**See-through tendon hand for teaching**

**Who needs it and why**
- A university robotics workshop builds its own teaching models, about 20 of these hands a year.
- Lecturers lay the hand on a light box, pull one tendon and show how a finger closes. Students then try it themselves.

**What it is**
- A soft, translucent model hand with four fingers and a thumb, worked by pulling its tendons from behind the wrist. It has no power supply.

**What it must do**
- Each digit curls on its own, and opens by itself when let go.
- Fingers curl by at least 180° in all, the thumb by at least 110°.
- The working pull is 4 N and gives 11 N·mm at a knuckle. A digit closes within 40 mm of pull.
- It handles a foam or paper object of 20 g, even on one open fingertip, palm up, with no more than 5 mm of sag.
- A careless tug of 25 N on one tendon does no harm, even if a student is holding that digit.
- It lasts 2,000 full curls without repair.

**Size and mass**
- With its pull ends at rest, it fits a flat tray 200 × 110 × 10 mm.
- 25 g at most.

**Handling and surroundings**
- It is held between finger and thumb, or in a small flat clamp, on at least 15 mm of wrist. Holding it must not jam the tendons.
- Indoors, dry, 15 to 30 °C, touched by many hands.
- No metal, opaque parts or sharp edges. Each tendon's path can be followed by eye.
- The digits give way when bumped.
- A slack tendon can be tightened without undoing any permanent joint.

**Left open**
- Construction, processes and suppliers.

The designer's answer:

Three loads shape this hand. The working pull is 4 N. The payload is 20 g on an open fingertip: 0.196 N at 36 mm from the middle knuckle, or 7.1 N·mm bending the finger backward. The tug is 25 N on a digit that may be held still, and that one decides most of the drive.

**Joints that are also springs**

Each finger gets three joints, of 70, 90 and 60°, and the thumb two, of 70 and 60°. That makes 14. Pins would each need a separate return spring, and metal ones would show. Casting the whole hand in one rubber is tempting, but the tendons need closed guides, which don't leave a simple mould. The tip anchors would also see about 29 MPa in a tug, nearly half the modulus of a 60 MPa rubber, so they would fold.

So I split the jobs: 15 stiff bones, joined by 14 flat rubber necks. The necks are 95 Shore A cast polyurethane, 0.8 mm thick. A knuckle neck is 4.8 mm wide with 2.9 mm free, so its rate is 60 × 4.8 × 0.8³ / 12 / 2.9 = 4.2 N·mm/rad. The middle and end joints come to 4.0 and 3.8, so a digit bends along its whole length and wraps round what it meets. The hardest bend is at the middle joint: 0.4 × 1.71 rad / 2.8 = 24% strain. At 1.2 mm thick the same neck would be 3.4 times as stiff and strained by 37%.

A neck alone can't carry the payload, since 7.1 N·mm would turn the knuckle by 1.7 rad. Under each neck, therefore, the bones have heels that butt when the digit is flat. Their lower edges are bevelled by 0.2 mm to be kind to hands, which leaves a lever of 1.2 mm. The payload then pulls the neck with about 7.1 / 1.2 = 6 N, and I expect 2.7 to 4.1 mm of sag at the tip from the joints alone. The slots that hold the necks rise inward by 4°, so an open neck stays slightly bent and presses the heels together. Bevelled noses above the necks stop the curl.

**A tendon that limits its own force**

With a stiff cord, a 25 N tug on a held digit would go straight into necks that buckle, one bone shifting up past the other, at about π² × 60 × 0.205 / 2.9² = 14 N. A stretchy tendon and a stop for its pull end cure that. The tendon is a 2 × 0.5 mm polyurethane strap. On the index finger, 30 MPa × 1 mm² / 70 mm gives 0.43 N/mm. Full curl takes up 18 to 19 mm and the stroke is 29 mm, so an empty digit ends at about 4 N. A digit held flat feels 29 × 0.43 = 12.5 N, and the palm takes the rest. The thumb has less stroke, so its strap is stiffer, at 0.65 N/mm. A round cord of the same area would bend much harder over the guides.

Rigid hoops keep the strap from bowstringing: 16 of them, five on the palm and 11 on the pads. Each leaves 2.4 mm of height, so a twisted strap still passes. A crown behind a joint stands back from it, 4 mm at the knuckles, to clear the next hoop at full curl. Two middle pads have hoops 2.6 mm thick instead of 2.0, because the strap turns furthest there.

With the digit flat, the strap lies low in its hoops, 1.9 to 2.8 mm above the middle of the neck, so 4 N gives 7 to 11 N·mm at the knuckle. As the digit starts to curl, the strap rises against the hoops and the lever grows to about 3.7 mm, or 15 N·mm. At full curl the lever is about 5 mm: 20 N·mm, less about 6 for the neck. The middle joint needs 4.0 × 1.71 = 6.9 N·mm to close, or 2 N at a lever of 3.4 mm.

The strap also tries to pull the end joints past their stops. In the thumb, index, middle and ring fingers, lugs 0.9 mm high carry the noses higher, which lowers the pull on the narrow neck. The little finger has none; there the tip anchor meets the hoop behind it.

**Getting five pulls through a wrist**

Each strap is looped through the head of a pull strand, cut from 1 mm clear PET. The heads are 4.2 mm wide and stop against walls in a thick cuff, while the strands leave through gates 2.6 mm wide. A 25 N tug puts 12.7 MPa in the 2 × 1 mm strand with its rounded edges, and at most 21 MPa on the 1.2 mm² of flat shoulder that bears on the wall.

The cuff is 4.7 mm thick, and its top stands 1.05 mm above the strands and 0.55 mm above the strap looped over a head, so a flat clamp doesn't pinch them. A palm of that thickness all over, 80 × 49 mm, would weigh 21 g and leave too little for the rest. So the palm is a 2 mm wrist plate that runs into five separate metacarpals, 3 mm thick and tied by thinner links. The plate also has shallow hollows, a ridge and a seam.

The palm bows a little when all the tendons pull, and would let the straps rise out of open notches. A small bridge therefore closes each notch. Two bands of 0.125 mm frosted PET film cover the runs at palm and wrist.

**Making twenty a year**

No mould pays its way at this number. All the bones are printed in a tough, translucent resin of about 1500 MPa, with hoops, gates and slots in place. Their flat backs are the datum, and are bevelled by 0.3 mm round the edge and by 0.2 mm at the heels. Necks, strands and bands are cut from sheet, and the strap is bought by the metre. The strands' outer edges are scraped round to 0.2 mm, on the heads as well, where only the shoulders stay square. The bands' free edges are bound with soft clear tape, 0.05 mm thick, before the film is folded.

Necks go into the slots dry, with 0.2 mm for glue on each broad face. A clear, flexible, light-curing acrylate is fed through a port in the bone's back until it shows at a vent. It also fills an eye in the neck and sets there as a pin. The weakest tongue has (2.4 + 2.8) × 3.0 − 2.3 = 13.3 mm² of bond, or 27 N at 2 MPa.

I build each digit outward from its knuckle and hold it flat while the glue sets. Each strap is first stretched by half, to take out its set, then looped to its strand. The strand is threaded tail first through its gate. The strap goes under its bridge and hoops, and is tied at the tip with two half hitches. The bands go on next, and silicone oil last, away from knots and tails. A slack tendon is retied at the tip.

**Check against the brief**

- Curl: met, 220° for fingers (at least 180°) and 130° for the thumb (at least 110°).
- Separate digits: met, each has its own strap and strand.
- Opening by themselves: not shown. Near flat, a knuckle's neck is bent by about 5° and gives only 4.2 × 0.09 = 0.4 N·mm. Return against friction is to be tested, and may need steeper slots.
- Pull travel: met, 18.5 to 30 mm of the 40 allowed.
- 11 N·mm at 4 N: missed at the very start of the curl, where it can be as low as 7; exceeded once the strap has risen. Friction is to be tested. The knuckles need lugs under the strap too, 1.6 mm high: 4 × (1.85 + 1.6) = 13.8 N·mm, less under 1 for the bent neck, which leaves about 2 for friction. Their fit at full curl, and under the thumb's slanting strap, has to be worked out.
- 20 g on a fingertip: not shown, as 2.7 to 4.1 mm of sag is expected from the joints alone. Square heels would sag by 2 to 3 mm. The bevelled ones work at a lever of 1.2 mm instead of 1.4, which makes it 3 × (1.4 / 1.2)² = 4.1 mm at most. That leaves 0.9 mm of the 5 for the palm's own bending, which has to be worked out; the wrist plate may have to be thicker. The sag and the grip on round objects are to be tested.
- 25 N tug: to be tested. The little finger's neck sees 12.9 N against about 14 N, a thin margin. If it sways, that finger's stroke must be cut, by 1 mm for each 0.5 N.
- 2,000 curls: to be tested, on necks, bonds, straps and knots, at 15 and at 30 °C.
- Tray: met, about 176 × 98 × 8.3 mm in 200 × 110 × 10 mm.
- Mass: met, estimated at 15 g, and below 18 g on a cautious count, with 25 g allowed.
- Wrist hold: met for length, about 20 mm against 15, and in a flat clamp. A firm fingertip could press the thin film into the open lanes, so jamming by hand is to be tested.
- No metal or opaque parts: met, all are clear or translucent resin, polyurethane and PET.
- Many hands: not shown. Resin and glue must be fully cured, as uncured acrylates irritate skin, and wiping clean is to be tested.
- No sharp edges: to be tested by touch. Left square, the bones' back edges and the cut PET would miss this. The bones are rounded on top, and the bevel turns each 90° edge on the back into two of 135°. The PET is scraped and bound by hand, which adds work. The heads' square shoulders cross the open wrist between the bands, so they are to be felt too.
- Visible tendons: to be tested on the light box, since the frosted bands blur them.
- Retightening: met, at the tip knot, which isn't glued.
- Giving way when bumped: to be tested backward. The necks yield easily upward. Backward the heels butt, but the necks stretch: 2.7 mm of sag at 0.196 N makes 2.7 / 0.196 = 14 mm at 1 N. That pulls a knuckle's neck with 36 / 1.2 = 30 N, so its bond is to be tested too. The bones are hard.

Two weak spots stay open. The stops are soft, so a hard pull can carry an end joint several degrees past 60°, and the thumb's further. At 70° the narrow neck would strain by 0.4 × 1.36 / 2.0 = 27%, so the overtravel has to be worked out, and may call for higher lugs. In the little finger's 8.4 mm middle pad the two slots run into each other, and the pins must help the short bonds; if these let go under test, the pad must be longer. A torn neck can't be changed without cutting it out of its bones. The thumb curls upward beside the fingers and doesn't swing across the palm.

**Open point**

The model that follows doesn't have this yet, and it holds up the release:

- Full torque from the first degree of curl.

design.py (build123d, millimetres) builds the pieces and their assembly, and ends with product, the parts list, where each made piece names the folder of its shop programs. Its other words: bodies: what moves as one, the first standing still; joins: how the copies of a body hold; joints: a tree, each at 0 in the pose drawn; stops: copies that meet at the end of a range; couples: gears, screws, belts and cables; cables: drawn only; order: each copy with the way it comes from, and how far; show: about six seconds of the product at work; in_place: wound, tied or threaded where it sits; yearly: how many are made in a year; spec: the ratings, loads, sizes and flows of such a product; tools: tool points with their payload.

FILE: design.py
"""Translucent tendon hand: five digits of milky bones on 14 rubber necks, each digit curled by one flat tendon."""

import math
from typing import NamedTuple

from build123d import *


BONE = "resin"  # a tough, translucent grade of about 1500 MPa; all 15 bones are printed in one run
NECK = "rubber"  # clear cast polyurethane sheet, 95 Shore A, 60 MPa: it is cross-linked, springs back and takes glue
MILKY, CLEAR, FROSTED = "frosted clear #dfe3f2", "clear #e4e8f5", "frosted clear #eceef6"  # bones, tendons, bands

# Bones: flat on the back, with the upper edge rounded and the back edge bevelled
BONE_T = 3.0
WRIST_T = 2.0
RAMP, RAMP_L = (-55, 0, 14), 8  # where the metacarpals begin to run down into the thinner wrist plate: x, y, degrees
EDGE_R = 1.0
BACK_BEVEL = 0.3


class Neck(NamedTuple):
    width: float
    free: float  # the length that bends
    curl: float  # the joint's range
    waist: float  # width over which the two bones butt
    tongues: tuple  # their lengths in the bone behind and in the bone ahead
    eye: float  # the hole in the middle of each tongue
    corner: float  # radius of a tongue's corners, its lead-in


# Necks: bearing and return spring of each joint, a strip that is glued and keyed into a slot in the end of each bone.
# They are alike in rate (4.2, 4 and 3.8 N mm/rad), and short enough to bear 14 N along the digit before they sway.
NECKS = {
    "Wide neck": Neck(4.8, 2.9, 70, 5.6, (5.0, 5.0), 2.0, 1.6),
    "Medium neck": Neck(4.4, 2.8, 90, 4.6, (4.5, 3.0), 1.4, 1.0),
    "Narrow neck": Neck(3.0, 2.0, 60, 3.0, (2.8, 4.0), 1.2, 0.5),
}
JOINTS = {"MCP": "Wide neck", "PIP": "Medium neck", "DIP": "Narrow neck", "IP": "Narrow neck"}  # knuckle, middle joint, end joint, thumb's end joint
BEHIND, AHEAD = 0, 1  # the two bones of a joint
NECK_T, NECK_Z = 0.8, 1.0  # thickness, and height of the underside
HEEL_T = 0.6  # under each neck and 0.4 clear of it the bones butt, and keep a loaded digit from folding backward
HEEL_BEVEL = 0.2  # less than on the other back edges, as it shortens the heels' lever
NOSE_T = 0.6  # over each neck two bevelled noses meet at full curl
LUG_H, LUG_L = 0.9, 1.6  # under the tendon, a lug carries an end joint's nose higher, so that the stop spares the narrow neck
JOINT_W, JOINT_OVER = 16, 3  # reach of the cut that shapes a bone's end, across it and past it

# Slots: a tongue goes in dry and loose. Glue is then fed through a port in the bone's back, and air and surplus leave by a vent.
# The port lies in line with the tongue's eye, so the glue sets in both as a pin that keys the neck to the bone
GLUE_GAP, EDGE_GAP = 0.2, 0.1  # on each broad face and behind the tongue; at each edge
VENT_D, VENT_ASIDE = 0.8, 0.8  # at the slot's blind end
LIP_L = 0.4  # a lip in the roof at the mouth dams the glue, and bears the curling neck so that the bond is not peeled
PIP_AT, PIP_IN, PIP_R = 2.0, 0.45, 0.5  # two pips on the floor keep the gap: from the mouth, from the tongue's edges, radius
SLOT_TILT = 4  # both slots rise inward, so lips and pips bend the neck by about 5 degrees and it presses the open digit onto its heels

# Tendons: flat, clear polyurethane strap, bought by the metre; even, without lumps and twists
# The fingers' is of 90 Shore A, 30 MPa, with a rate of 0.43 N/mm; the thumb's, with less stroke, is of 93 Shore A, 45 MPa, with 0.65 N/mm
# Its stretch limits the force: with its strand on the stop, a tendon pulls 4 N in an empty digit,
# 9 N at most in one that is closed half way on an object, and under 13 N in one that is held flat
TENDON_W, TENDON_T = 2.0, 0.5

# Guide arches: round hoops that grow out of the bones' edges; all but one lean toward the fingertip
ARCH_D, STOUT_ARCH_D = 2.0, 2.6  # the stout ones turn the tendon furthest, on a radius of three of its thicknesses
SMALL, MEDIUM, LARGE = 5.2, 6.4, 7.2  # spans between the feet
ARCH_ROOM = TENDON_W + 0.4  # a twisted tendon still passes
FOOT_Z, FOOT_SWELL = 1.7, 0.2  # each leg ends in a lump within the bone's thickness

# Tip anchors: a lower hoop at the fingertip, to which the tendon is tied with two half hitches. Here its length is set and taken up
ANCHOR_D, ANCHOR_SPAN, ANCHOR_FEET = 1.6, 4.2, 3.2  # feet from the tip
ANCHOR_ROOM = 1.0


class Strand(NamedTuple):
    lead: float  # straight, from the head through the cuff
    curve: float  # degrees toward the thumb: it gathers the tails
    splice: float  # from the end of the lead to where the tail thickens


# Pull strands: each goes on from its tendon at the same width, and ends in a thicker tail. The tendon is looped through the eye in the head
STRAND, STRAND_T = "PET", 1.0  # cut from clear sheet, and rectangular in section; the outer edges, all but the head's shoulders, are then scraped round to 0.2
STRANDS = {
    "Pull strand": Strand(42, -3, 16),
    "Ring pull strand": Strand(41, -6, 17),
    "Little pull strand": Strand(40, -12, 32),
    "Thumb pull strand": Strand(21, 5, 11),
}
STRAND_CURVE_R = 40
TAIL_W = 2.4
TAIL_L = 52  # from the end of the lead
HEAD_L, HEAD_W, HEAD_R = 3.8, 4.2, 0.2
EYE_L, EYE_W = 1.2, TENDON_W + 0.2

# Cuff: the thick end of the wrist plate, under the wrist band. The hand is held or clamped on its lands, clear of the strands.
# Each head meets the rear wall of its lane 5 to 8 mm after an empty digit has closed; what a tug adds then goes into the cuff
# The thumb's lane is a stroke long, so it reaches 5 mm ahead of the band, with the resting head
CUFF = [(0, 16.3, 1), (1, -16.9, 1), (-17, -23.2, 2), (-20.6, -22, 1), (-20, 13.2, 0.8), (-26.4, 14.4, 1), (-25.2, 21.1, 1), (-19.3, 20.1, 6)]
CUFF_T, CUFF_EDGE_R = 4.7, 0.6  # a head and its loop pass under the band
LANE_Z, LANE_PLAY = WRIST_T + TENDON_T + 0.1, 0.3  # the lower leg of the tendon's loop passes under the head
GATE_W, GATE_L = TAIL_W + 0.2, 15  # the tail is threaded through it
FUNNEL_L, FUNNEL_PLAY, FUNNEL_FLARE = 11, 0.8, 4  # it leads a finger's head into the cuff
STRAND_LIFT = 0.05

# Fairleads: a notched block under the palm band, which guides a finger's tendon and on which its head rests
FAIRLEAD_L, FAIRLEAD_W, FAIRLEAD_R = 1.8, 6.4, 0.5
FAIRLEAD_T = BONE_T + ARCH_ROOM - 0.2  # just under the band
FAIRLEAD_Z = 0.6  # where it spans a gap between metacarpals, its underside is set back from the hand
NOTCH_R, NOTCH_TURN = 3, 50  # its flanks curve apart toward the finger, by so many degrees
# A bridge closes each notch, the thumb's in the cuff too, and keeps the tendon in when a grip bows the palm
BRIDGE_L, BRIDGE_W, BRIDGE_Z = 1.6, 5.2, WRIST_T + ARCH_ROOM  # a twisted tendon passes under it

# Bands: frosted film, folded round the palm and lapped on its back. Soft clear tape, 0.05 thick, binds the free edges; like the glue, it isn't drawn. Adhesive lies only on the short flap and on the cuff's lands
FILM, FILM_T = "PET", 0.125
BAND_BACK_R = 0.4
BAND_LAP, BAND_SEAM = 8, 0.05
FLAP_SHORT = 1.0  # the long flap ends this far inside the other fold
BACK_Z = 2 * FILM_T + BAND_SEAM
# Corners, clockwise from the fold on the thumb's side; the room over the palm's back; the radius of the upper folds
PALM_BAND = ([(-59.2, 18.3), (-41.2, 17.4), (-37.4, -28.6), (-55.9, -32.1)], BONE_T + ARCH_ROOM, 2.0)
WRIST_BAND = ([(-20, 20.7), (0.8, 16.5), (-1.1, -18), (-17.1, -23.6), (-21.7, -22)], CUFF_T + BAND_SEAM, CUFF_EDGE_R)


class Arch(NamedTuple):
    span: float
    feet: float  # from the bone's base axis
    ahead: float  # of the crown, from the feet
    d: float = ARCH_D


class Pad(NamedTuple):
    length: float  # from its axis to the next axis, or to the fingertip
    width: float
    base_r: float
    tip_r: float
    joints: tuple  # at the base, and at the far end if another pad follows
    arches: tuple = ()
    lug: bool = False  # at its end joint; the little finger has none, as its anchor meets its arch


# The arches are rigid, so a crown behind a joint stands back from it, clear of the next arch and the tendon at full curl:
# 4 mm behind a knuckle, 5.5 mm behind the middle finger's PIP, and 7 mm behind the little finger's, where the arch leans back
PADS = {
    "Thumb proximal pad": Pad(19.4, 10, 4.4, 4.0, ("MCP", "IP"), (Arch(LARGE, 3.0, 3.5),), lug=True),
    "Thumb distal pad": Pad(9.2, 6.3, 2.4, 2.8, ("IP",), lug=True),
    "Index proximal pad": Pad(17.5, 10.2, 4.0, 3.0, ("MCP", "PIP"), (Arch(LARGE, 3.0, 3.4),)),
    "Index middle pad": Pad(10, 8.2, 3.9, 2.4, ("PIP", "DIP"), (Arch(MEDIUM, 3.2, 2.4, STOUT_ARCH_D),), lug=True),
    "Middle proximal pad": Pad(19.5, 8.9, 4.0, 3.6, ("MCP", "PIP"), (Arch(MEDIUM, 3.0, 2.8), Arch(LARGE, 12, 2.0))),
    "Middle middle pad": Pad(11.8, 8, 3.6, 2.4, ("PIP", "DIP"), (Arch(MEDIUM, 3.8, 3.2),), lug=True),
    "Ring proximal pad": Pad(17.5, 8.9, 4.0, 3.0, ("MCP", "PIP"), (Arch(MEDIUM, 3.0, 3.4),)),
    "Ring middle pad": Pad(10, 6.7, 3.0, 2.8, ("PIP", "DIP"), (Arch(SMALL, 3.2, 2.4, STOUT_ARCH_D),), lug=True),
    "Finger distal pad": Pad(8.2, 5.8, 2.4, 2.6, ("DIP",), lug=True),
    "Little proximal pad": Pad(16, 7.8, 3.5, 3.3, ("MCP", "PIP"), (Arch(SMALL, 3.0, 2.6), Arch(MEDIUM, 12, -3.0))),
    "Little middle pad": Pad(8.4, 6.4, 3.0, 2.4, ("PIP", "DIP"), (Arch(SMALL, 3.0, 2.4),)),
    "Little distal pad": Pad(7.2, 5, 2.4, 2.2, ("DIP",)),
}

# The wrist plate is uneven: thin fields between raised patches, a ridge along one edge, and a seam where the metacarpals run into it
HOLLOW_DEPTH, HOLLOW_COVE_R = 0.4, 0.8
HOLLOWS = [
    [(-31.5, 11.5, 2), (-21.5, 11.5, 2), (-21.5, -0.5, 2), (-32, -0.8, 2)],
    [(-37.2, -10, 2), (-22, -8.5, 2), (-22, -19.3, 2), (-27, -21, 10), (-36.3, -25, 1.7)],
    [(-36, 20.3, 1.5), (-32, 26.5, 1.5), (-26.5, 19.5, 1.2)],
]
RIDGE = [(-35.6, -25.2, 0.7), (-27, -21.6, 10), (-19, -21, 0.6), (-19, -23.2, 0.6), (-27.3, -26.7, 7), (-32.3, -24.8, 3), (-35, -26.8, 0.7)]
RIDGE_T, RIDGE_EDGE_R = 2.5, 0.4
SEAM = [(-29.5, 10.5), (-37, 14), (-36.5, -5), (-35, -11)]
SEAM_TURN_R, SEAM_D, SEAM_DEPTH = 1.5, 1.6, 0.3

# Palm: wrist plate and five metacarpals.
# A corner is (x, y, radius), or on a metacarpal's head (digit, toward the thumb from its knuckle, radius).
HEAD_OVER = 1.2  # a head's corners lie this far past its knuckle, where it is cut back to the joint
PALM_RIM = [
    (-2, 15.9, 2), (-20.5, 20.1, 6), (-30.5, 27.5, 30), (-38.5, 36, 20), (-41, 41.5, 10), (-45.1, 47.3, 4),  # thumb's edge
    ("thumb", 3.3, 1.5), ("thumb", -3.2, 1.5),
    (-51.4, 38.8, 10), (-46, 27, 30), (-41, 20.5, 12), (-35.8, 18.2, 1), (-38.6, 15.2, 1), (-42, 16.8, 5), (-62, 17.8, 100),  # thumb's web
    ("index", 3.3, 2.2), ("index", -3.2, 2.2),
    (-58, 7, 40), (-48, 6.2, 30), (-39.5, 7.2, 1), (-39.3, 2.8, 1), (-59, 2.8, 100), (-76, 3.3, 20),
    ("middle", 3.3, 2.5), ("middle", -3.8, 3),
    (-58, -7.4, 60), (-39, -7.3, 0.9), (-39, -9.5, 0.9), (-49, -9.6, 60), (-69, -12.2, 30),
    ("ring", 3.2, 3), ("ring", -3.7, 3),
    (-67, -21.2, 60), (-57, -20.5, 60), (-39.5, -18.2, 0.9), (-39.2, -20.6, 0.9), (-52, -22.2, 60), (-67.5, -25.4, 12),
    ("little", 3.5, 2.5), ("little", -3.3, 2.5),
    (-56, -31.4, 20), (-35.5, -27.5, 3), (-32.3, -25.3, 3), (-27.4, -27.2, 8), (-17.5, -23, 20), (-1, -16.8, 2),  # little finger's edge
]
KNUCKLE_ARCH_FEET, KNUCKLE_ARCH_AHEAD = 6.2, 2.2  # feet behind the knuckle, crown ahead of the feet

# Three cross links and the thumb's strut: thinner beads, whose ends run in under the rounded edges of the metacarpals
LINKS = [
    [(-74.2, 12.5), (-76, 1.5)],
    [(-72, -4), (-68.6, -14)],
    [(-67.8, -19.5), (-67.2, -27)],
    [(-50.2, 40), (-51.8, 34), (-53, 27.2), (-63.6, 16.4)],
]
LINK_W, LINK_TURN_R = 2.8, 8
LINK_T = 2.2


class Digit(NamedTuple):
    knuckle: tuple
    pads: tuple  # (pad, degrees from -x toward the thumb)
    arch: tuple  # on the metacarpal: span, toward the thumb, degrees
    route: tuple  # the tendon over its metacarpal: x, y
    strand: str
    lane: tuple  # x and y of its rear wall, degrees from +x
    stroke: float  # what the full curl takes up (18 to 19 mm, the thumb 12) and the tendon's stretch at the working pull


DIGITS = {
    "thumb": Digit((-52.2, 45.6), (("Thumb proximal pad", 15), ("Thumb distal pad", 10)), (LARGE, -2.6, 40),
                   ((-41, 36.3), (-31, 25.6)), "Thumb pull strand", (-2, 13.6, -10), 18.5),
    "index": Digit((-78.7, 15.4), (("Index proximal pad", 8), ("Index middle pad", 5), ("Finger distal pad", 5)), (MEDIUM, -0.1, 7),
                   ((-60, 11.8),), "Pull strand", (-12, 8.2, -2.5), 29),
    "middle": Digit((-81.7, -1), (("Middle proximal pad", 3), ("Middle middle pad", 3), ("Finger distal pad", 3)), (LARGE, 0, 3),
                    ((-59, -0.6),), "Pull strand", (-10.5, 0.6, 0.5), 30),
    "ring": Digit((-77.1, -17.4), (("Ring proximal pad", 1), ("Ring middle pad", 0), ("Finger distal pad", 0)), (LARGE, 0.5, 0),
                  ((-58, -15.8),), "Ring pull strand", (-10.5, -9.1, 6.5), 29),
    "little": Digit((-71.8, -31.5), (("Little proximal pad", -18), ("Little middle pad", -17), ("Little distal pad", -19)), (LARGE, 0.3, -16),
                    ((-56, -25.3),), "Little pull strand", (-11, -16.5, 7), 27.5),
}
FINGERS = [name for name in DIGITS if name != "thumb"]


# ---- Places

def axis_z(neck):
    """A neck bends in an arc. Turned about this height, a bone lies where that arc puts it, both open and at full curl."""
    half, bent = math.radians(neck.curl / 2), math.radians(neck.curl + 2 * SLOT_TILT)
    rise = neck.free * (math.sin(bent / 2) / bent - math.cos(half) / 2) / math.sin(half)
    return NECK_Z + NECK_T / 2 + rise


def bevel(neck, z):
    """The point at this height on the face of a nose, with x into the bone."""
    return (z - axis_z(neck)) * math.tan(math.radians(neck.curl / 2)), z


def neck_of(joint):
    return NECKS[JOINTS[joint]]


def facing(x, y, degrees):
    """A frame on the palm's back whose x points toward the fingertips."""
    return Location((x, y, 0), (0, 0, 180 - degrees))


def plan(place):
    return place.position.X, place.position.Y


def frames(digit):
    """The frame of each pad of a digit, on its base axis."""
    at, out = DIGITS[digit].knuckle, []
    for pad, degrees in DIGITS[digit].pads:
        out.append(facing(*at, degrees))
        at = plan(out[-1] * Pos(PADS[pad].length, 0))
    return out


def behind_knuckle(digit, behind, toward_thumb):
    return plan(frames(digit)[0] * Pos(-behind, -toward_thumb))


def knuckle_arch(digit):
    _, toward_thumb, degrees = DIGITS[digit].arch
    return facing(*behind_knuckle(digit, KNUCKLE_ARCH_FEET, toward_thumb), degrees)


def lane(digit):
    """The frame of a pull strand at rest, on the shoulders of its head."""
    x, y, degrees = DIGITS[digit].lane
    return Location((x, y, 0), (0, 0, degrees)) * Pos(-DIGITS[digit].stroke, 0)


def fairlead(digit):
    """The frame of the notch that lies just ahead of the resting head."""
    return lane(digit) * Pos(-HEAD_L - STRAND_LIFT - FAIRLEAD_L / 2, 0)


def is_fingertip(pad):
    return len(pad.joints) == 1


def far_end(name):
    """The next pad's axis, seen from this pad, with x pointing back into it."""
    turns = {after - degrees for digit in DIGITS.values() for (pad, degrees), (_, after) in zip(digit.pads, digit.pads[1:]) if pad == name}
    return Location((PADS[name].length, 0, 0), (0, 0, 180 - turns.pop()))


# ---- Sketches

def rounded(corners):
    """An outline through corners (x, y, radius)."""
    with BuildSketch() as sketch:
        Polygon(*[corner[:2] for corner in corners], align=None)
        for x, y, radius in corners:
            if radius:
                fillet(sketch.vertices().sort_by_distance((x, y, 0))[0], radius)
    return sketch.sketch


def palm_outline():
    return rounded([(*behind_knuckle(a, -HEAD_OVER, b), r) if a in DIGITS else (a, b, r) for a, b, r in PALM_RIM])


def link_outline(points):
    with BuildSketch() as sketch:
        with BuildLine() as path:
            if len(points) > 2:
                FilletPolyline(*points, radius=LINK_TURN_R)
            else:
                Line(*points)
        SlotArc(path.wire(), LINK_W)
    return sketch.sketch


def seam_path():
    with BuildLine() as path:
        FilletPolyline(*SEAM, radius=SEAM_TURN_R)
    return path.wire()


def pad_outline(pad):
    """An oval of four tangent arcs: base, tip and two flanks. It runs past each axis until it is as wide there as the waist."""
    def past(joint, radius):
        return radius - math.sqrt(radius**2 - (neck_of(joint).waist / 2) ** 2)

    start = -past(pad.joints[0], pad.base_r)
    end = pad.length + (0 if is_fingertip(pad) else past(pad.joints[1], pad.tip_r))
    base, tip, half = start + pad.base_r, end - pad.tip_r, pad.width / 2
    base_swell, tip_swell, apart = half - pad.base_r, half - pad.tip_r, tip - base
    k = base_swell * (apart**2 + tip_swell * (base_swell - tip_swell))
    belly = k / (base_swell * apart + math.sqrt((base_swell * apart) ** 2 + (tip_swell - base_swell) * k))
    flank_centre = Vector(base + belly, (base_swell**2 - belly**2) / (2 * base_swell))
    p, q = (Vector(x, 0) + (Vector(x, 0) - flank_centre).normalized() * r for x, r in ((base, pad.base_r), (tip, pad.tip_r)))
    with BuildSketch() as sketch:
        with BuildLine():
            ThreePointArc((p.X, -p.Y), (start, 0), p)
            ThreePointArc(p, (base + belly, half), q)
            ThreePointArc(q, (end, 0), (q.X, -q.Y))
            ThreePointArc((q.X, -q.Y), (base + belly, -half), (p.X, -p.Y))
        make_face()
    return sketch.sketch


# ---- Features of the bones

def cord(path, d):
    """A round section along a path."""
    with BuildPart() as part:
        with BuildSketch(Plane(path @ 0, z_dir=path % 0)):
            Circle(d / 2)
        sweep(path=path)
    return part.part


def slab(outline, thickness, edge_r=EDGE_R):
    with BuildPart() as part:
        extrude(outline, thickness, dir=(0, 0, 1))
        chamfer(part.edges().group_by(Axis.Z)[0], BACK_BEVEL)
        fillet(part.edges().group_by(Axis.Z)[-1], edge_r)
    return part.part


def arch(span, feet, ahead, d=ARCH_D, room=ARCH_ROOM):
    """Two legs and a half round in a leaning plane, with a lump at each foot."""
    side, foot, crown = Vector(0, span / 2, 0), Vector(feet, 0, FOOT_Z), Vector(feet + ahead, 0, BONE_T + room + d / 2)
    knee = crown - (crown - foot).normalized() * span / 2
    with BuildLine() as path:
        Line(foot - side, knee - side)
        ThreePointArc(knee - side, crown, knee + side)
        Line(knee + side, foot + side)
    hoop = cord(path.wire(), d)
    with BuildPart() as part:
        add(hoop)
        with Locations(foot - side, foot + side):
            Sphere(d / 2 + FOOT_SWELL)
    return part.part


def slot(neck, tongue):
    """The room for one tongue and its glue, from the mouth inward, with its port and vent."""
    def floor(x, above=0):
        return x, NECK_Z - GLUE_GAP + x * math.tan(math.radians(SLOT_TILT)) + above

    depth, lip, roof = tongue + GLUE_GAP, GLUE_GAP + NECK_T, 2 * GLUE_GAP + NECK_T
    with BuildPart() as part:
        with BuildSketch(Plane.XZ):
            Polygon(floor(0), floor(depth), floor(depth, roof), floor(LIP_L, roof), floor(LIP_L, lip), floor(0, lip), align=None)
        extrude(amount=neck.width / 2 + EDGE_GAP, both=True)
        fillet(part.edges().filter_by(Axis.Z).group_by(Axis.X)[-1], neck.corner + EDGE_GAP)
        with Locations((PIP_AT, 0, floor(PIP_AT, GLUE_GAP - PIP_R)[1])), GridLocations(0, neck.width - 2 * PIP_IN, 1, 2):
            Sphere(PIP_R, mode=Mode.SUBTRACT)
        for x, y, d in ((tongue / 2, 0, neck.eye), (depth, VENT_ASIDE, VENT_D)):
            with BuildSketch(), Locations((x, y)):
                Circle(d / 2)
            extrude(amount=floor(x, lip)[1])
    return part.part


def joint_end(neck, side):
    """What is cut from a bone's end, with x into the bone: heel, relief, room for the neck to bend and nose, which lead into the slot."""
    mouth, sill, top = neck.free / 2, NECK_Z - GLUE_GAP, BONE_T + ARCH_D
    room = slot(neck, neck.tongues[side])
    with BuildPart() as part:
        with BuildSketch(Plane.XZ):
            Polygon((-JOINT_OVER, -HEEL_BEVEL), (2 * HEEL_BEVEL, -HEEL_BEVEL), (0, HEEL_BEVEL), (0, HEEL_T), (mouth - (sill - HEEL_T), HEEL_T), (mouth, sill), (mouth, NECK_Z + NECK_T),
                    bevel(neck, BONE_T - NOSE_T), bevel(neck, BONE_T), (bevel(neck, BONE_T)[0], top), (-JOINT_OVER, top), align=None)
        extrude(amount=JOINT_W / 2, both=True)
        with Locations((mouth, 0)):
            add(room)
    return part.part


def stop_lug(neck):
    """The face of a nose, carried on above the bone, with a round back. It is as wide as the tendon that covers it."""
    foot, crest = bevel(neck, BONE_T), bevel(neck, BONE_T + LUG_H)
    with BuildPart() as part:
        with BuildSketch(Plane.XZ):
            with BuildLine():
                back = TangentArc(crest, (crest[0] + LUG_L, BONE_T), tangent=(1, 0))
                Polyline(back @ 1, foot, crest)
            make_face()
        extrude(amount=TENDON_W / 2, both=True)
    return part.part


def hollow(corners):
    outline = rounded(corners)
    with BuildPart() as part:
        extrude(outline, WRIST_T, dir=(0, 0, 1))
        fillet(part.edges().group_by(Axis.Z)[0], HOLLOW_COVE_R)
    return part.part


def lane_cut(stroke):
    """The way of a head, the strand's closed gate behind it, and the tendon's groove and flared notch ahead of it."""
    front = -HEAD_L - STRAND_LIFT
    with BuildPart() as part:
        with BuildSketch(Plane.XY.offset(LANE_Z)):
            with Locations((front, 0)):
                Rectangle(stroke - front, HEAD_W + LANE_PLAY, align=(Align.MIN, Align.CENTER))
        extrude(amount=CUFF_T)
        with BuildSketch(Plane.XY.offset(LANE_Z)):
            with Locations((stroke, 0)):
                Rectangle(GATE_L, GATE_W, align=(Align.MIN, Align.CENTER))
        extrude(amount=STRAND_T + LANE_PLAY)
        with BuildSketch(Plane.XY.offset(WRIST_T)):
            with BuildLine():
                flank = JernArc((front, GATE_W / 2), (-1, 0), NOTCH_R, -NOTCH_TURN)
                Line(flank @ 1, ((flank @ 1).X, 0))
                Polyline(flank @ 0, (stroke, GATE_W / 2), (stroke, 0))
                mirror(about=Plane.XZ)
            make_face()
        extrude(amount=CUFF_T)
    return part.part


def funnel(stroke):
    """The end of a finger's lane, which opens from the rear wall to the front of the cuff."""
    narrow = (HEAD_W + FUNNEL_PLAY) / 2
    wide = narrow + FUNNEL_L * math.tan(math.radians(FUNNEL_FLARE))
    with BuildPart() as part:
        with BuildSketch(Plane.XY.offset(WRIST_T)):
            Polygon((stroke, -narrow), (stroke, narrow), (stroke - FUNNEL_L, wide), (stroke - FUNNEL_L, -wide), align=None)
        extrude(amount=CUFF_T)
    return part.part


def bridge():
    """A flat bar across the top of a notch, with round edges for the tendon to run on."""
    with BuildPart() as part:
        with BuildSketch(Plane.XZ), Locations((0, (BRIDGE_Z + FAIRLEAD_T) / 2)):
            SlotOverall(BRIDGE_L, FAIRLEAD_T - BRIDGE_Z)
        extrude(amount=BRIDGE_W / 2, both=True)
    return part.part


# ---- Bones

def palm_plate():
    """Thick at the metacarpals, thin at the wrist, with a smooth ramp between and a rounded edge all round."""
    outline = palm_outline()
    reach = outline.bounding_box().diagonal
    with BuildPart() as part:
        extrude(outline, BONE_T, dir=(0, 0, 1))
        chamfer(part.edges().group_by(Axis.Z)[0], BACK_BEVEL)
        with BuildSketch(Plane(facing(*RAMP) * Rot(90, 0, 0))):
            with BuildLine():
                half_way = (-RAMP_L / 2, (BONE_T + WRIST_T) / 2)
                TangentArc((0, BONE_T), half_way, tangent=(-1, 0))
                TangentArc((-RAMP_L, WRIST_T), half_way, tangent=(1, 0))
                Polyline((-RAMP_L, WRIST_T), (-reach, WRIST_T), (-reach, 2 * BONE_T), (0, 2 * BONE_T), (0, BONE_T))
            make_face()
        extrude(amount=reach, both=True, mode=Mode.SUBTRACT)
        walls = part.faces().filter_by(lambda face: abs(face.normal_at().Z) < 0.1)
        fillet(walls.edges().filter_by(lambda edge: edge.bounding_box().min.Z > EDGE_R), EDGE_R)
    return part.part


def cuff():
    """The cuff and the four fairleads, with the five lanes cut through them and a bridge over each notch."""
    block, bar = slab(rounded(CUFF), CUFF_T, CUFF_EDGE_R), bridge()
    lanes = [lane(name) * lane_cut(digit.stroke) for name, digit in DIGITS.items()]
    funnels = [lane(name) * funnel(DIGITS[name].stroke) for name in FINGERS]
    with BuildPart() as part:
        with BuildSketch(Plane.XY.offset(FAIRLEAD_Z)), Locations(*[fairlead(name) for name in FINGERS]):
            RectangleRounded(FAIRLEAD_L, FAIRLEAD_W, FAIRLEAD_R)
        extrude(amount=FAIRLEAD_T - FAIRLEAD_Z)
        add(block)
        add(lanes, mode=Mode.SUBTRACT)
        add(funnels, mode=Mode.SUBTRACT)
        with Locations(*[fairlead(name) for name in DIGITS]):
            add(bar)
    return part.part


def make_palm():
    plate, wrist, knuckle_end = palm_plate(), cuff(), joint_end(neck_of("MCP"), BEHIND)
    links, ridge = [slab(link_outline(points), LINK_T) for points in LINKS], slab(rounded(RIDGE), RIDGE_T, RIDGE_EDGE_R)
    hollows, seam = [hollow(corners) for corners in HOLLOWS], cord(seam_path(), SEAM_D)
    arches = [knuckle_arch(name) * arch(digit.arch[0], 0, KNUCKLE_ARCH_AHEAD) for name, digit in DIGITS.items()]
    with BuildPart() as part:
        add(plate)
        add(links)
        with Locations((0, 0, WRIST_T - HOLLOW_DEPTH)):
            add(hollows, mode=Mode.SUBTRACT)
        with Locations((0, 0, WRIST_T - SEAM_DEPTH + SEAM_D / 2)):
            add(seam, mode=Mode.SUBTRACT)
        add(ridge)
        add(wrist)
        add(arches)
        with Locations(*[frames(name)[0] * Rot(0, 0, 180) for name in DIGITS]):
            add(knuckle_end, mode=Mode.SUBTRACT)
    return part.part


def finger_pad(name):
    pad = PADS[name]
    blank, ends = slab(pad_outline(pad), BONE_T), [joint_end(neck_of(pad.joints[0]), AHEAD)]
    arches, lug = [arch(*sizes) for sizes in pad.arches], stop_lug(neck_of(pad.joints[-1]))
    if is_fingertip(pad):
        arches.append(arch(ANCHOR_SPAN, pad.length - ANCHOR_FEET, ANCHOR_FEET - ANCHOR_D / 2, ANCHOR_D, ANCHOR_ROOM))
    else:
        ends.append(far_end(name) * joint_end(neck_of(pad.joints[1]), BEHIND))
    with BuildPart() as part:
        add(blank)
        add(arches)
        if pad.lug:
            with Locations(Location() if is_fingertip(pad) else far_end(name)):
                add(lug)
        add(ends, mode=Mode.SUBTRACT)
    return part.part


def make_thumb_proximal_pad():
    return finger_pad("Thumb proximal pad")


def make_thumb_distal_pad():
    return finger_pad("Thumb distal pad")


def make_index_proximal_pad():
    return finger_pad("Index proximal pad")


def make_index_middle_pad():
    return finger_pad("Index middle pad")


def make_middle_proximal_pad():
    return finger_pad("Middle proximal pad")


def make_middle_middle_pad():
    return finger_pad("Middle middle pad")


def make_ring_proximal_pad():
    return finger_pad("Ring proximal pad")


def make_ring_middle_pad():
    return finger_pad("Ring middle pad")


def make_finger_distal_pad():
    return finger_pad("Finger distal pad")


def make_little_proximal_pad():
    return finger_pad("Little proximal pad")


def make_little_middle_pad():
    return finger_pad("Little middle pad")


def make_little_distal_pad():
    return finger_pad("Little distal pad")


# ---- Necks

def neck_strip(name):
    """Drawn flat, as cut, with x toward the fingertip from the joint's axis; the lips and pips of the tilted slots bend it."""
    neck = NECKS[name]
    behind, ahead = neck.tongues
    with BuildPart() as part:
        with BuildSketch():
            with Locations(((ahead - behind) / 2, 0)):
                RectangleRounded(behind + neck.free + ahead, neck.width, neck.corner)
            with Locations((-(neck.free + behind) / 2, 0), ((neck.free + ahead) / 2, 0)):
                Circle(neck.eye / 2, mode=Mode.SUBTRACT)
        extrude(amount=NECK_T)
    return part.part


def make_narrow_neck():
    return neck_strip("Narrow neck")


def make_medium_neck():
    return neck_strip("Medium neck")


def make_wide_neck():
    return neck_strip("Wide neck")


# ---- Pull strands

def pull_strand(name):
    strand = STRANDS[name]
    with BuildPart() as part:
        with BuildSketch():
            with BuildLine():
                Line((0, 0), (strand.lead, 0))
                curve = JernArc((strand.lead, 0), (1, 0), STRAND_CURVE_R, strand.curve)
                run = PolarLine(curve @ 1, TAIL_L - curve.length, strand.curve)
            trace(line_width=TENDON_W)
            tail_start = run @ ((strand.splice - curve.length) / run.length)
            SlotCenterPoint((tail_start + run @ 1) / 2, run @ 1, TAIL_W)
            with Locations((-HEAD_L / 2, 0)):
                RectangleRounded(HEAD_L, HEAD_W, HEAD_R)
                RectangleRounded(EYE_L, EYE_W, HEAD_R, mode=Mode.SUBTRACT)
        extrude(amount=STRAND_T, dir=(0, 0, 1))
    return part.part


def make_pull_strand():
    return pull_strand("Pull strand")


def make_ring_pull_strand():
    return pull_strand("Ring pull strand")


def make_little_pull_strand():
    return pull_strand("Little pull strand")


def make_thumb_pull_strand():
    return pull_strand("Thumb pull strand")


# ---- Bands

def band_edge(corners, k):
    """A plane across edge k of a band, with x inward and y up."""
    a, b = Vector(corners[k]), Vector(corners[(k + 1) % len(corners)])
    along = (b - a).normalized()
    return Plane((a + b) / 2, x_dir=(along.Y, -along.X, 0), z_dir=-along)


def band_top(room):
    return BACK_Z + room + FILM_T


def band_fold(low, high, top_r, face, flap):
    """The section of one fold: flap, lower bend, wall, upper bend and face."""
    return rounded([
        (0, low, BAND_BACK_R + FILM_T), (flap, low, 0), (flap, low + FILM_T, 0), (FILM_T, low + FILM_T, BAND_BACK_R),
        (FILM_T, high - FILM_T, top_r), (face, high - FILM_T, 0), (face, high, 0), (0, high, top_r + FILM_T),
    ])


def band(corners, room, top_r):
    thumb_side, little_side = band_edge(corners, 0), band_edge(corners, 2)
    across = (thumb_side.origin - little_side.origin).length
    long_fold = band_fold(0, band_top(room), top_r, across * 2 / 3, across * 2)
    short_fold = band_fold(FILM_T + BAND_SEAM, band_top(room), top_r, across * 2 / 3, BAND_LAP + FLAP_SHORT)
    with BuildPart() as part:
        with BuildSketch(thumb_side):
            add(long_fold)
        extrude(amount=across, both=True)
        split(bisect_by=Plane(little_side.origin, z_dir=little_side.x_dir).offset(FLAP_SHORT))
        with BuildSketch(little_side):
            add(short_fold)
        extrude(amount=across / 2, both=True)
        for k in (1, *range(3, len(corners))):
            edge = band_edge(corners, k)
            split(bisect_by=Plane(edge.origin, z_dir=edge.x_dir))
    return part.part


def make_palm_band():
    return band(*PALM_BAND)


def make_wrist_band():
    return band(*WRIST_BAND)


# ---- The hand: where each copy lies, what carries it, and how it moves

ON_BANDS = Pos(0, 0, BACK_Z)
ABOVE = [0, 0, 1]
TENDON_Z = BONE_T + ARCH_ROOM / 2
STRAND_Z = LANE_Z + STRAND_LIFT + STRAND_T / 2
PAYLOAD_KG = 0.02  # a foam or paper object, even on one fingertip
PULL_N, JOINT_N_MM = 4, 11  # the working pull on a tendon, and the torque that it gives a joint
TUG_N = 25  # a careless tug on a strand: the tendon stretches until the head lands, and the cuff takes the rest

places, bodies = {}, {"palm": ["Palm-1", "Palm band-1", "Wrist band-1"]}
glued, joints, couples, stops, cables, tools, digit_steps, strands = [], [], [], [], [], [], [], []


def put(piece, place, body):
    places.setdefault(piece, []).append(ON_BANDS * place)
    copy = f"{piece}-{len(places[piece])}"
    bodies.setdefault(body, []).append(copy)
    return copy


def point(place, x=0, z=0):
    return (ON_BANDS * place * Pos(x, 0, z)).position


def heading(place):
    return point(place, 1) - point(place)


def lay_out(name, digit):
    """One digit from its knuckle to its tip, then its tendon from the tip to the pull strand."""
    body, carrier, hinges = "palm", "Palm-1", []
    guides = [(body, point(knuckle_arch(name), KNUCKLE_ARCH_AHEAD, TENDON_Z), -heading(knuckle_arch(name)))]
    links = ("proximal", "middle", "distal") if len(digit.pads) == 3 else ("proximal", "distal")
    for link, (piece, _), frame in zip(links, digit.pads, frames(name)):
        pad, moves = PADS[piece], f"{name} {link}"
        joint, neck = f"{name} {pad.joints[0]}", neck_of(pad.joints[0])
        bone = put(piece, frame, moves)
        strip = put(JOINTS[pad.joints[0]], frame * Pos(0, 0, NECK_Z), body)  # fast to both bones, counted with the one behind
        glued.extend([[strip, carrier, "glue"], [strip, bone, "glue"]])
        digit_steps.extend({"put": [copy], "from": heading(frame), "travel": 2 * max(neck.tongues)} for copy in (strip, bone))
        hinges.append({"name": joint, "type": "hinge", "on": body, "moves": moves, "at": point(frame, 0, axis_z(neck)),
                       "axis": heading(frame).cross(Vector(ABOVE)), "range": [0, neck.curl], "flexes": strip})
        stops.extend({"joint": joint, "at": end, "between": [bone, carrier]} for end in (0, neck.curl))
        guides += [(moves, point(frame, guide.feet + guide.ahead, TENDON_Z), -heading(frame)) for guide in pad.arches]
        body, carrier = moves, bone

    guides.append((body, point(frame, pad.length - ANCHOR_D, TENDON_Z), -heading(frame)))
    tools.append({"on": carrier, "at": point(frame, pad.length - ANCHOR_FEET, BONE_T), "payload_kg": PAYLOAD_KG})

    pull, outward, eye = f"{name} pull", heading(lane(name)), point(lane(name), -HEAD_L / 2, STRAND_Z)
    strands.append(put(digit.strand, lane(name) * Pos(0, 0, LANE_Z + STRAND_LIFT), pull))
    way = [guides[0][1], *(Vector(x, y, BACK_Z + TENDON_Z) for x, y in digit.route), point(fairlead(name), 0, (WRIST_T + BRIDGE_Z) / 2), eye]
    over_palm = [("palm", b, Vector(c.X - a.X, c.Y - a.Y).normalized()) for a, b, c in zip(way, way[1:], way[2:])]
    cables.append({"d": TENDON_W, "finish": CLEAR, "through": [*reversed(guides), *over_palm, (pull, eye, outward)]})

    joints.extend([*hinges, {"name": pull, "type": "slide", "on": "palm", "moves": pull, "at": eye, "axis": outward, "range": [0, digit.stroke]}])
    stops.extend({"joint": pull, "at": end, "between": [strands[-1], "Palm-1"]} for end in (0, digit.stroke))
    # The shares hold at both ends of the stroke; between them the digit runs ahead of them, and wraps round what it meets
    couples.extend({"follows": h["name"], "drive": pull, "ratio": h["range"][1] / digit.stroke, "cable": True} for h in hinges)


for digit_name, digit_sizes in DIGITS.items():
    lay_out(digit_name, digit_sizes)


def copies(piece, shape):
    return [place * shape for place in places[piece]]


if __name__ == "__main__":
    assembly = Compound(children=[
        ON_BANDS * make_palm(),  # Palm-1
        *copies("Thumb proximal pad", make_thumb_proximal_pad()),  # Thumb proximal pad
        *copies("Thumb distal pad", make_thumb_distal_pad()),  # Thumb distal pad
        *copies("Index proximal pad", make_index_proximal_pad()),  # Index proximal pad
        *copies("Index middle pad", make_index_middle_pad()),  # Index middle pad
        *copies("Middle proximal pad", make_middle_proximal_pad()),  # Middle proximal pad
        *copies("Middle middle pad", make_middle_middle_pad()),  # Middle middle pad
        *copies("Ring proximal pad", make_ring_proximal_pad()),  # Ring proximal pad
        *copies("Ring middle pad", make_ring_middle_pad()),  # Ring middle pad
        *copies("Finger distal pad", make_finger_distal_pad()),  # Finger distal pad
        *copies("Little proximal pad", make_little_proximal_pad()),  # Little proximal pad
        *copies("Little middle pad", make_little_middle_pad()),  # Little middle pad
        *copies("Little distal pad", make_little_distal_pad()),  # Little distal pad
        *copies("Narrow neck", make_narrow_neck()),  # Narrow neck
        *copies("Medium neck", make_medium_neck()),  # Medium neck
        *copies("Wide neck", make_wide_neck()),  # Wide neck
        *copies("Pull strand", make_pull_strand()),  # Pull strand
        *copies("Ring pull strand", make_ring_pull_strand()),  # Ring pull strand
        *copies("Little pull strand", make_little_pull_strand()),  # Little pull strand
        *copies("Thumb pull strand", make_thumb_pull_strand()),  # Thumb pull strand
        Location() * make_palm_band(),  # Palm band-1
        Location() * make_wrist_band(),  # Wrist band-1
    ])


def made(name, material, finish, **more):
    return name, {"folder": name.lower().replace(" ", "_"), "material": material, "finish": finish, **more}


def pulled(**shares):
    return {f"{name} pull": round(shares.get(name, 0) * digit.stroke, 1) for name, digit in DIGITS.items()}


product = {
    "name": "Soft translucent tendon hand",
    "yearly": 20,  # a hand-built demonstration model
    "pieces": dict([
        *(made(name, BONE, MILKY) for name in ("Palm", *PADS)),
        *(made(name, NECK, MILKY, flexible=True) for name in NECKS),
        *(made(name, STRAND, CLEAR, flexible=True) for name in STRANDS),
        *(made(name, FILM, FROSTED, flexible=True) for name in ("Palm band", "Wrist band")),
    ]),
    "bodies": bodies,
    # Each digit is pushed together dry until its heels butt, and held flat. A clear, flexible, light-curing acrylate is fed into each port
    # until it shows at the vent. It stays liquid, so any that has reached a relief is drawn off before the lamp sets it through the bone.
    # Each band's short flap is stuck to the palm's back, and its long flap to the short one
    "joins": [*glued, ["Palm band-1", "Palm-1", "glue"], ["Wrist band-1", "Palm-1", "glue"]],
    "joints": joints,
    "stops": stops,
    "couples": couples,
    "tools": tools,
    # The hand has no motor, board, sensor or supply: each pull strand is drawn from outside, and the necks open the digit again.
    # A tendon is stretched by half before it is fitted, to take out its set. It runs in silicone oil; its knot and the tail stay dry
    "cables": cables,
    "order": [
        {"put": ["Palm-1"]},
        *digit_steps,
        *({"put": [strand], "in_place": "threaded"} for strand in strands),  # tail first through its gate; then its tendon is led under its bridge and arches to the tip, drawn just taut with the digit flat, and tied
        {"put": ["Palm band-1"], "in_place": "opened"},  # the folded film is sprung open and closed round the palm, before any oil goes on
        {"put": ["Wrist band-1"], "in_place": "opened"},
    ],
    "spec": {
        "grams": 15,
        "size": [None, 98, None],
        "loads": [{"joint": f"{name} pull", "newtons": newtons} for name in DIGITS for newtons in (PULL_N, TUG_N)],
        "work": [{"drive": f"{name} pull", "by": "finger", "out": f"{name} MCP", "travel": neck_of("MCP").curl, "newtons": JOINT_N_MM, "rated": PULL_N} for name in DIGITS],
    },
    "show": [
        {"move": pulled(thumb=0.8, index=0.8, middle=0.7, ring=0.8, little=0.7), "seconds": 1.5},
        {"move": pulled(thumb=0.8, middle=0.7, ring=0.8, little=0.7), "seconds": 0.8},
        {"move": pulled(thumb=0.8, ring=0.8, little=0.7), "seconds": 0.7},
        {"move": pulled(), "seconds": 1},
        {"move": pulled(thumb=0.7, index=0.7), "seconds": 1},
        {"move": pulled(), "seconds": 1},
    ],
}
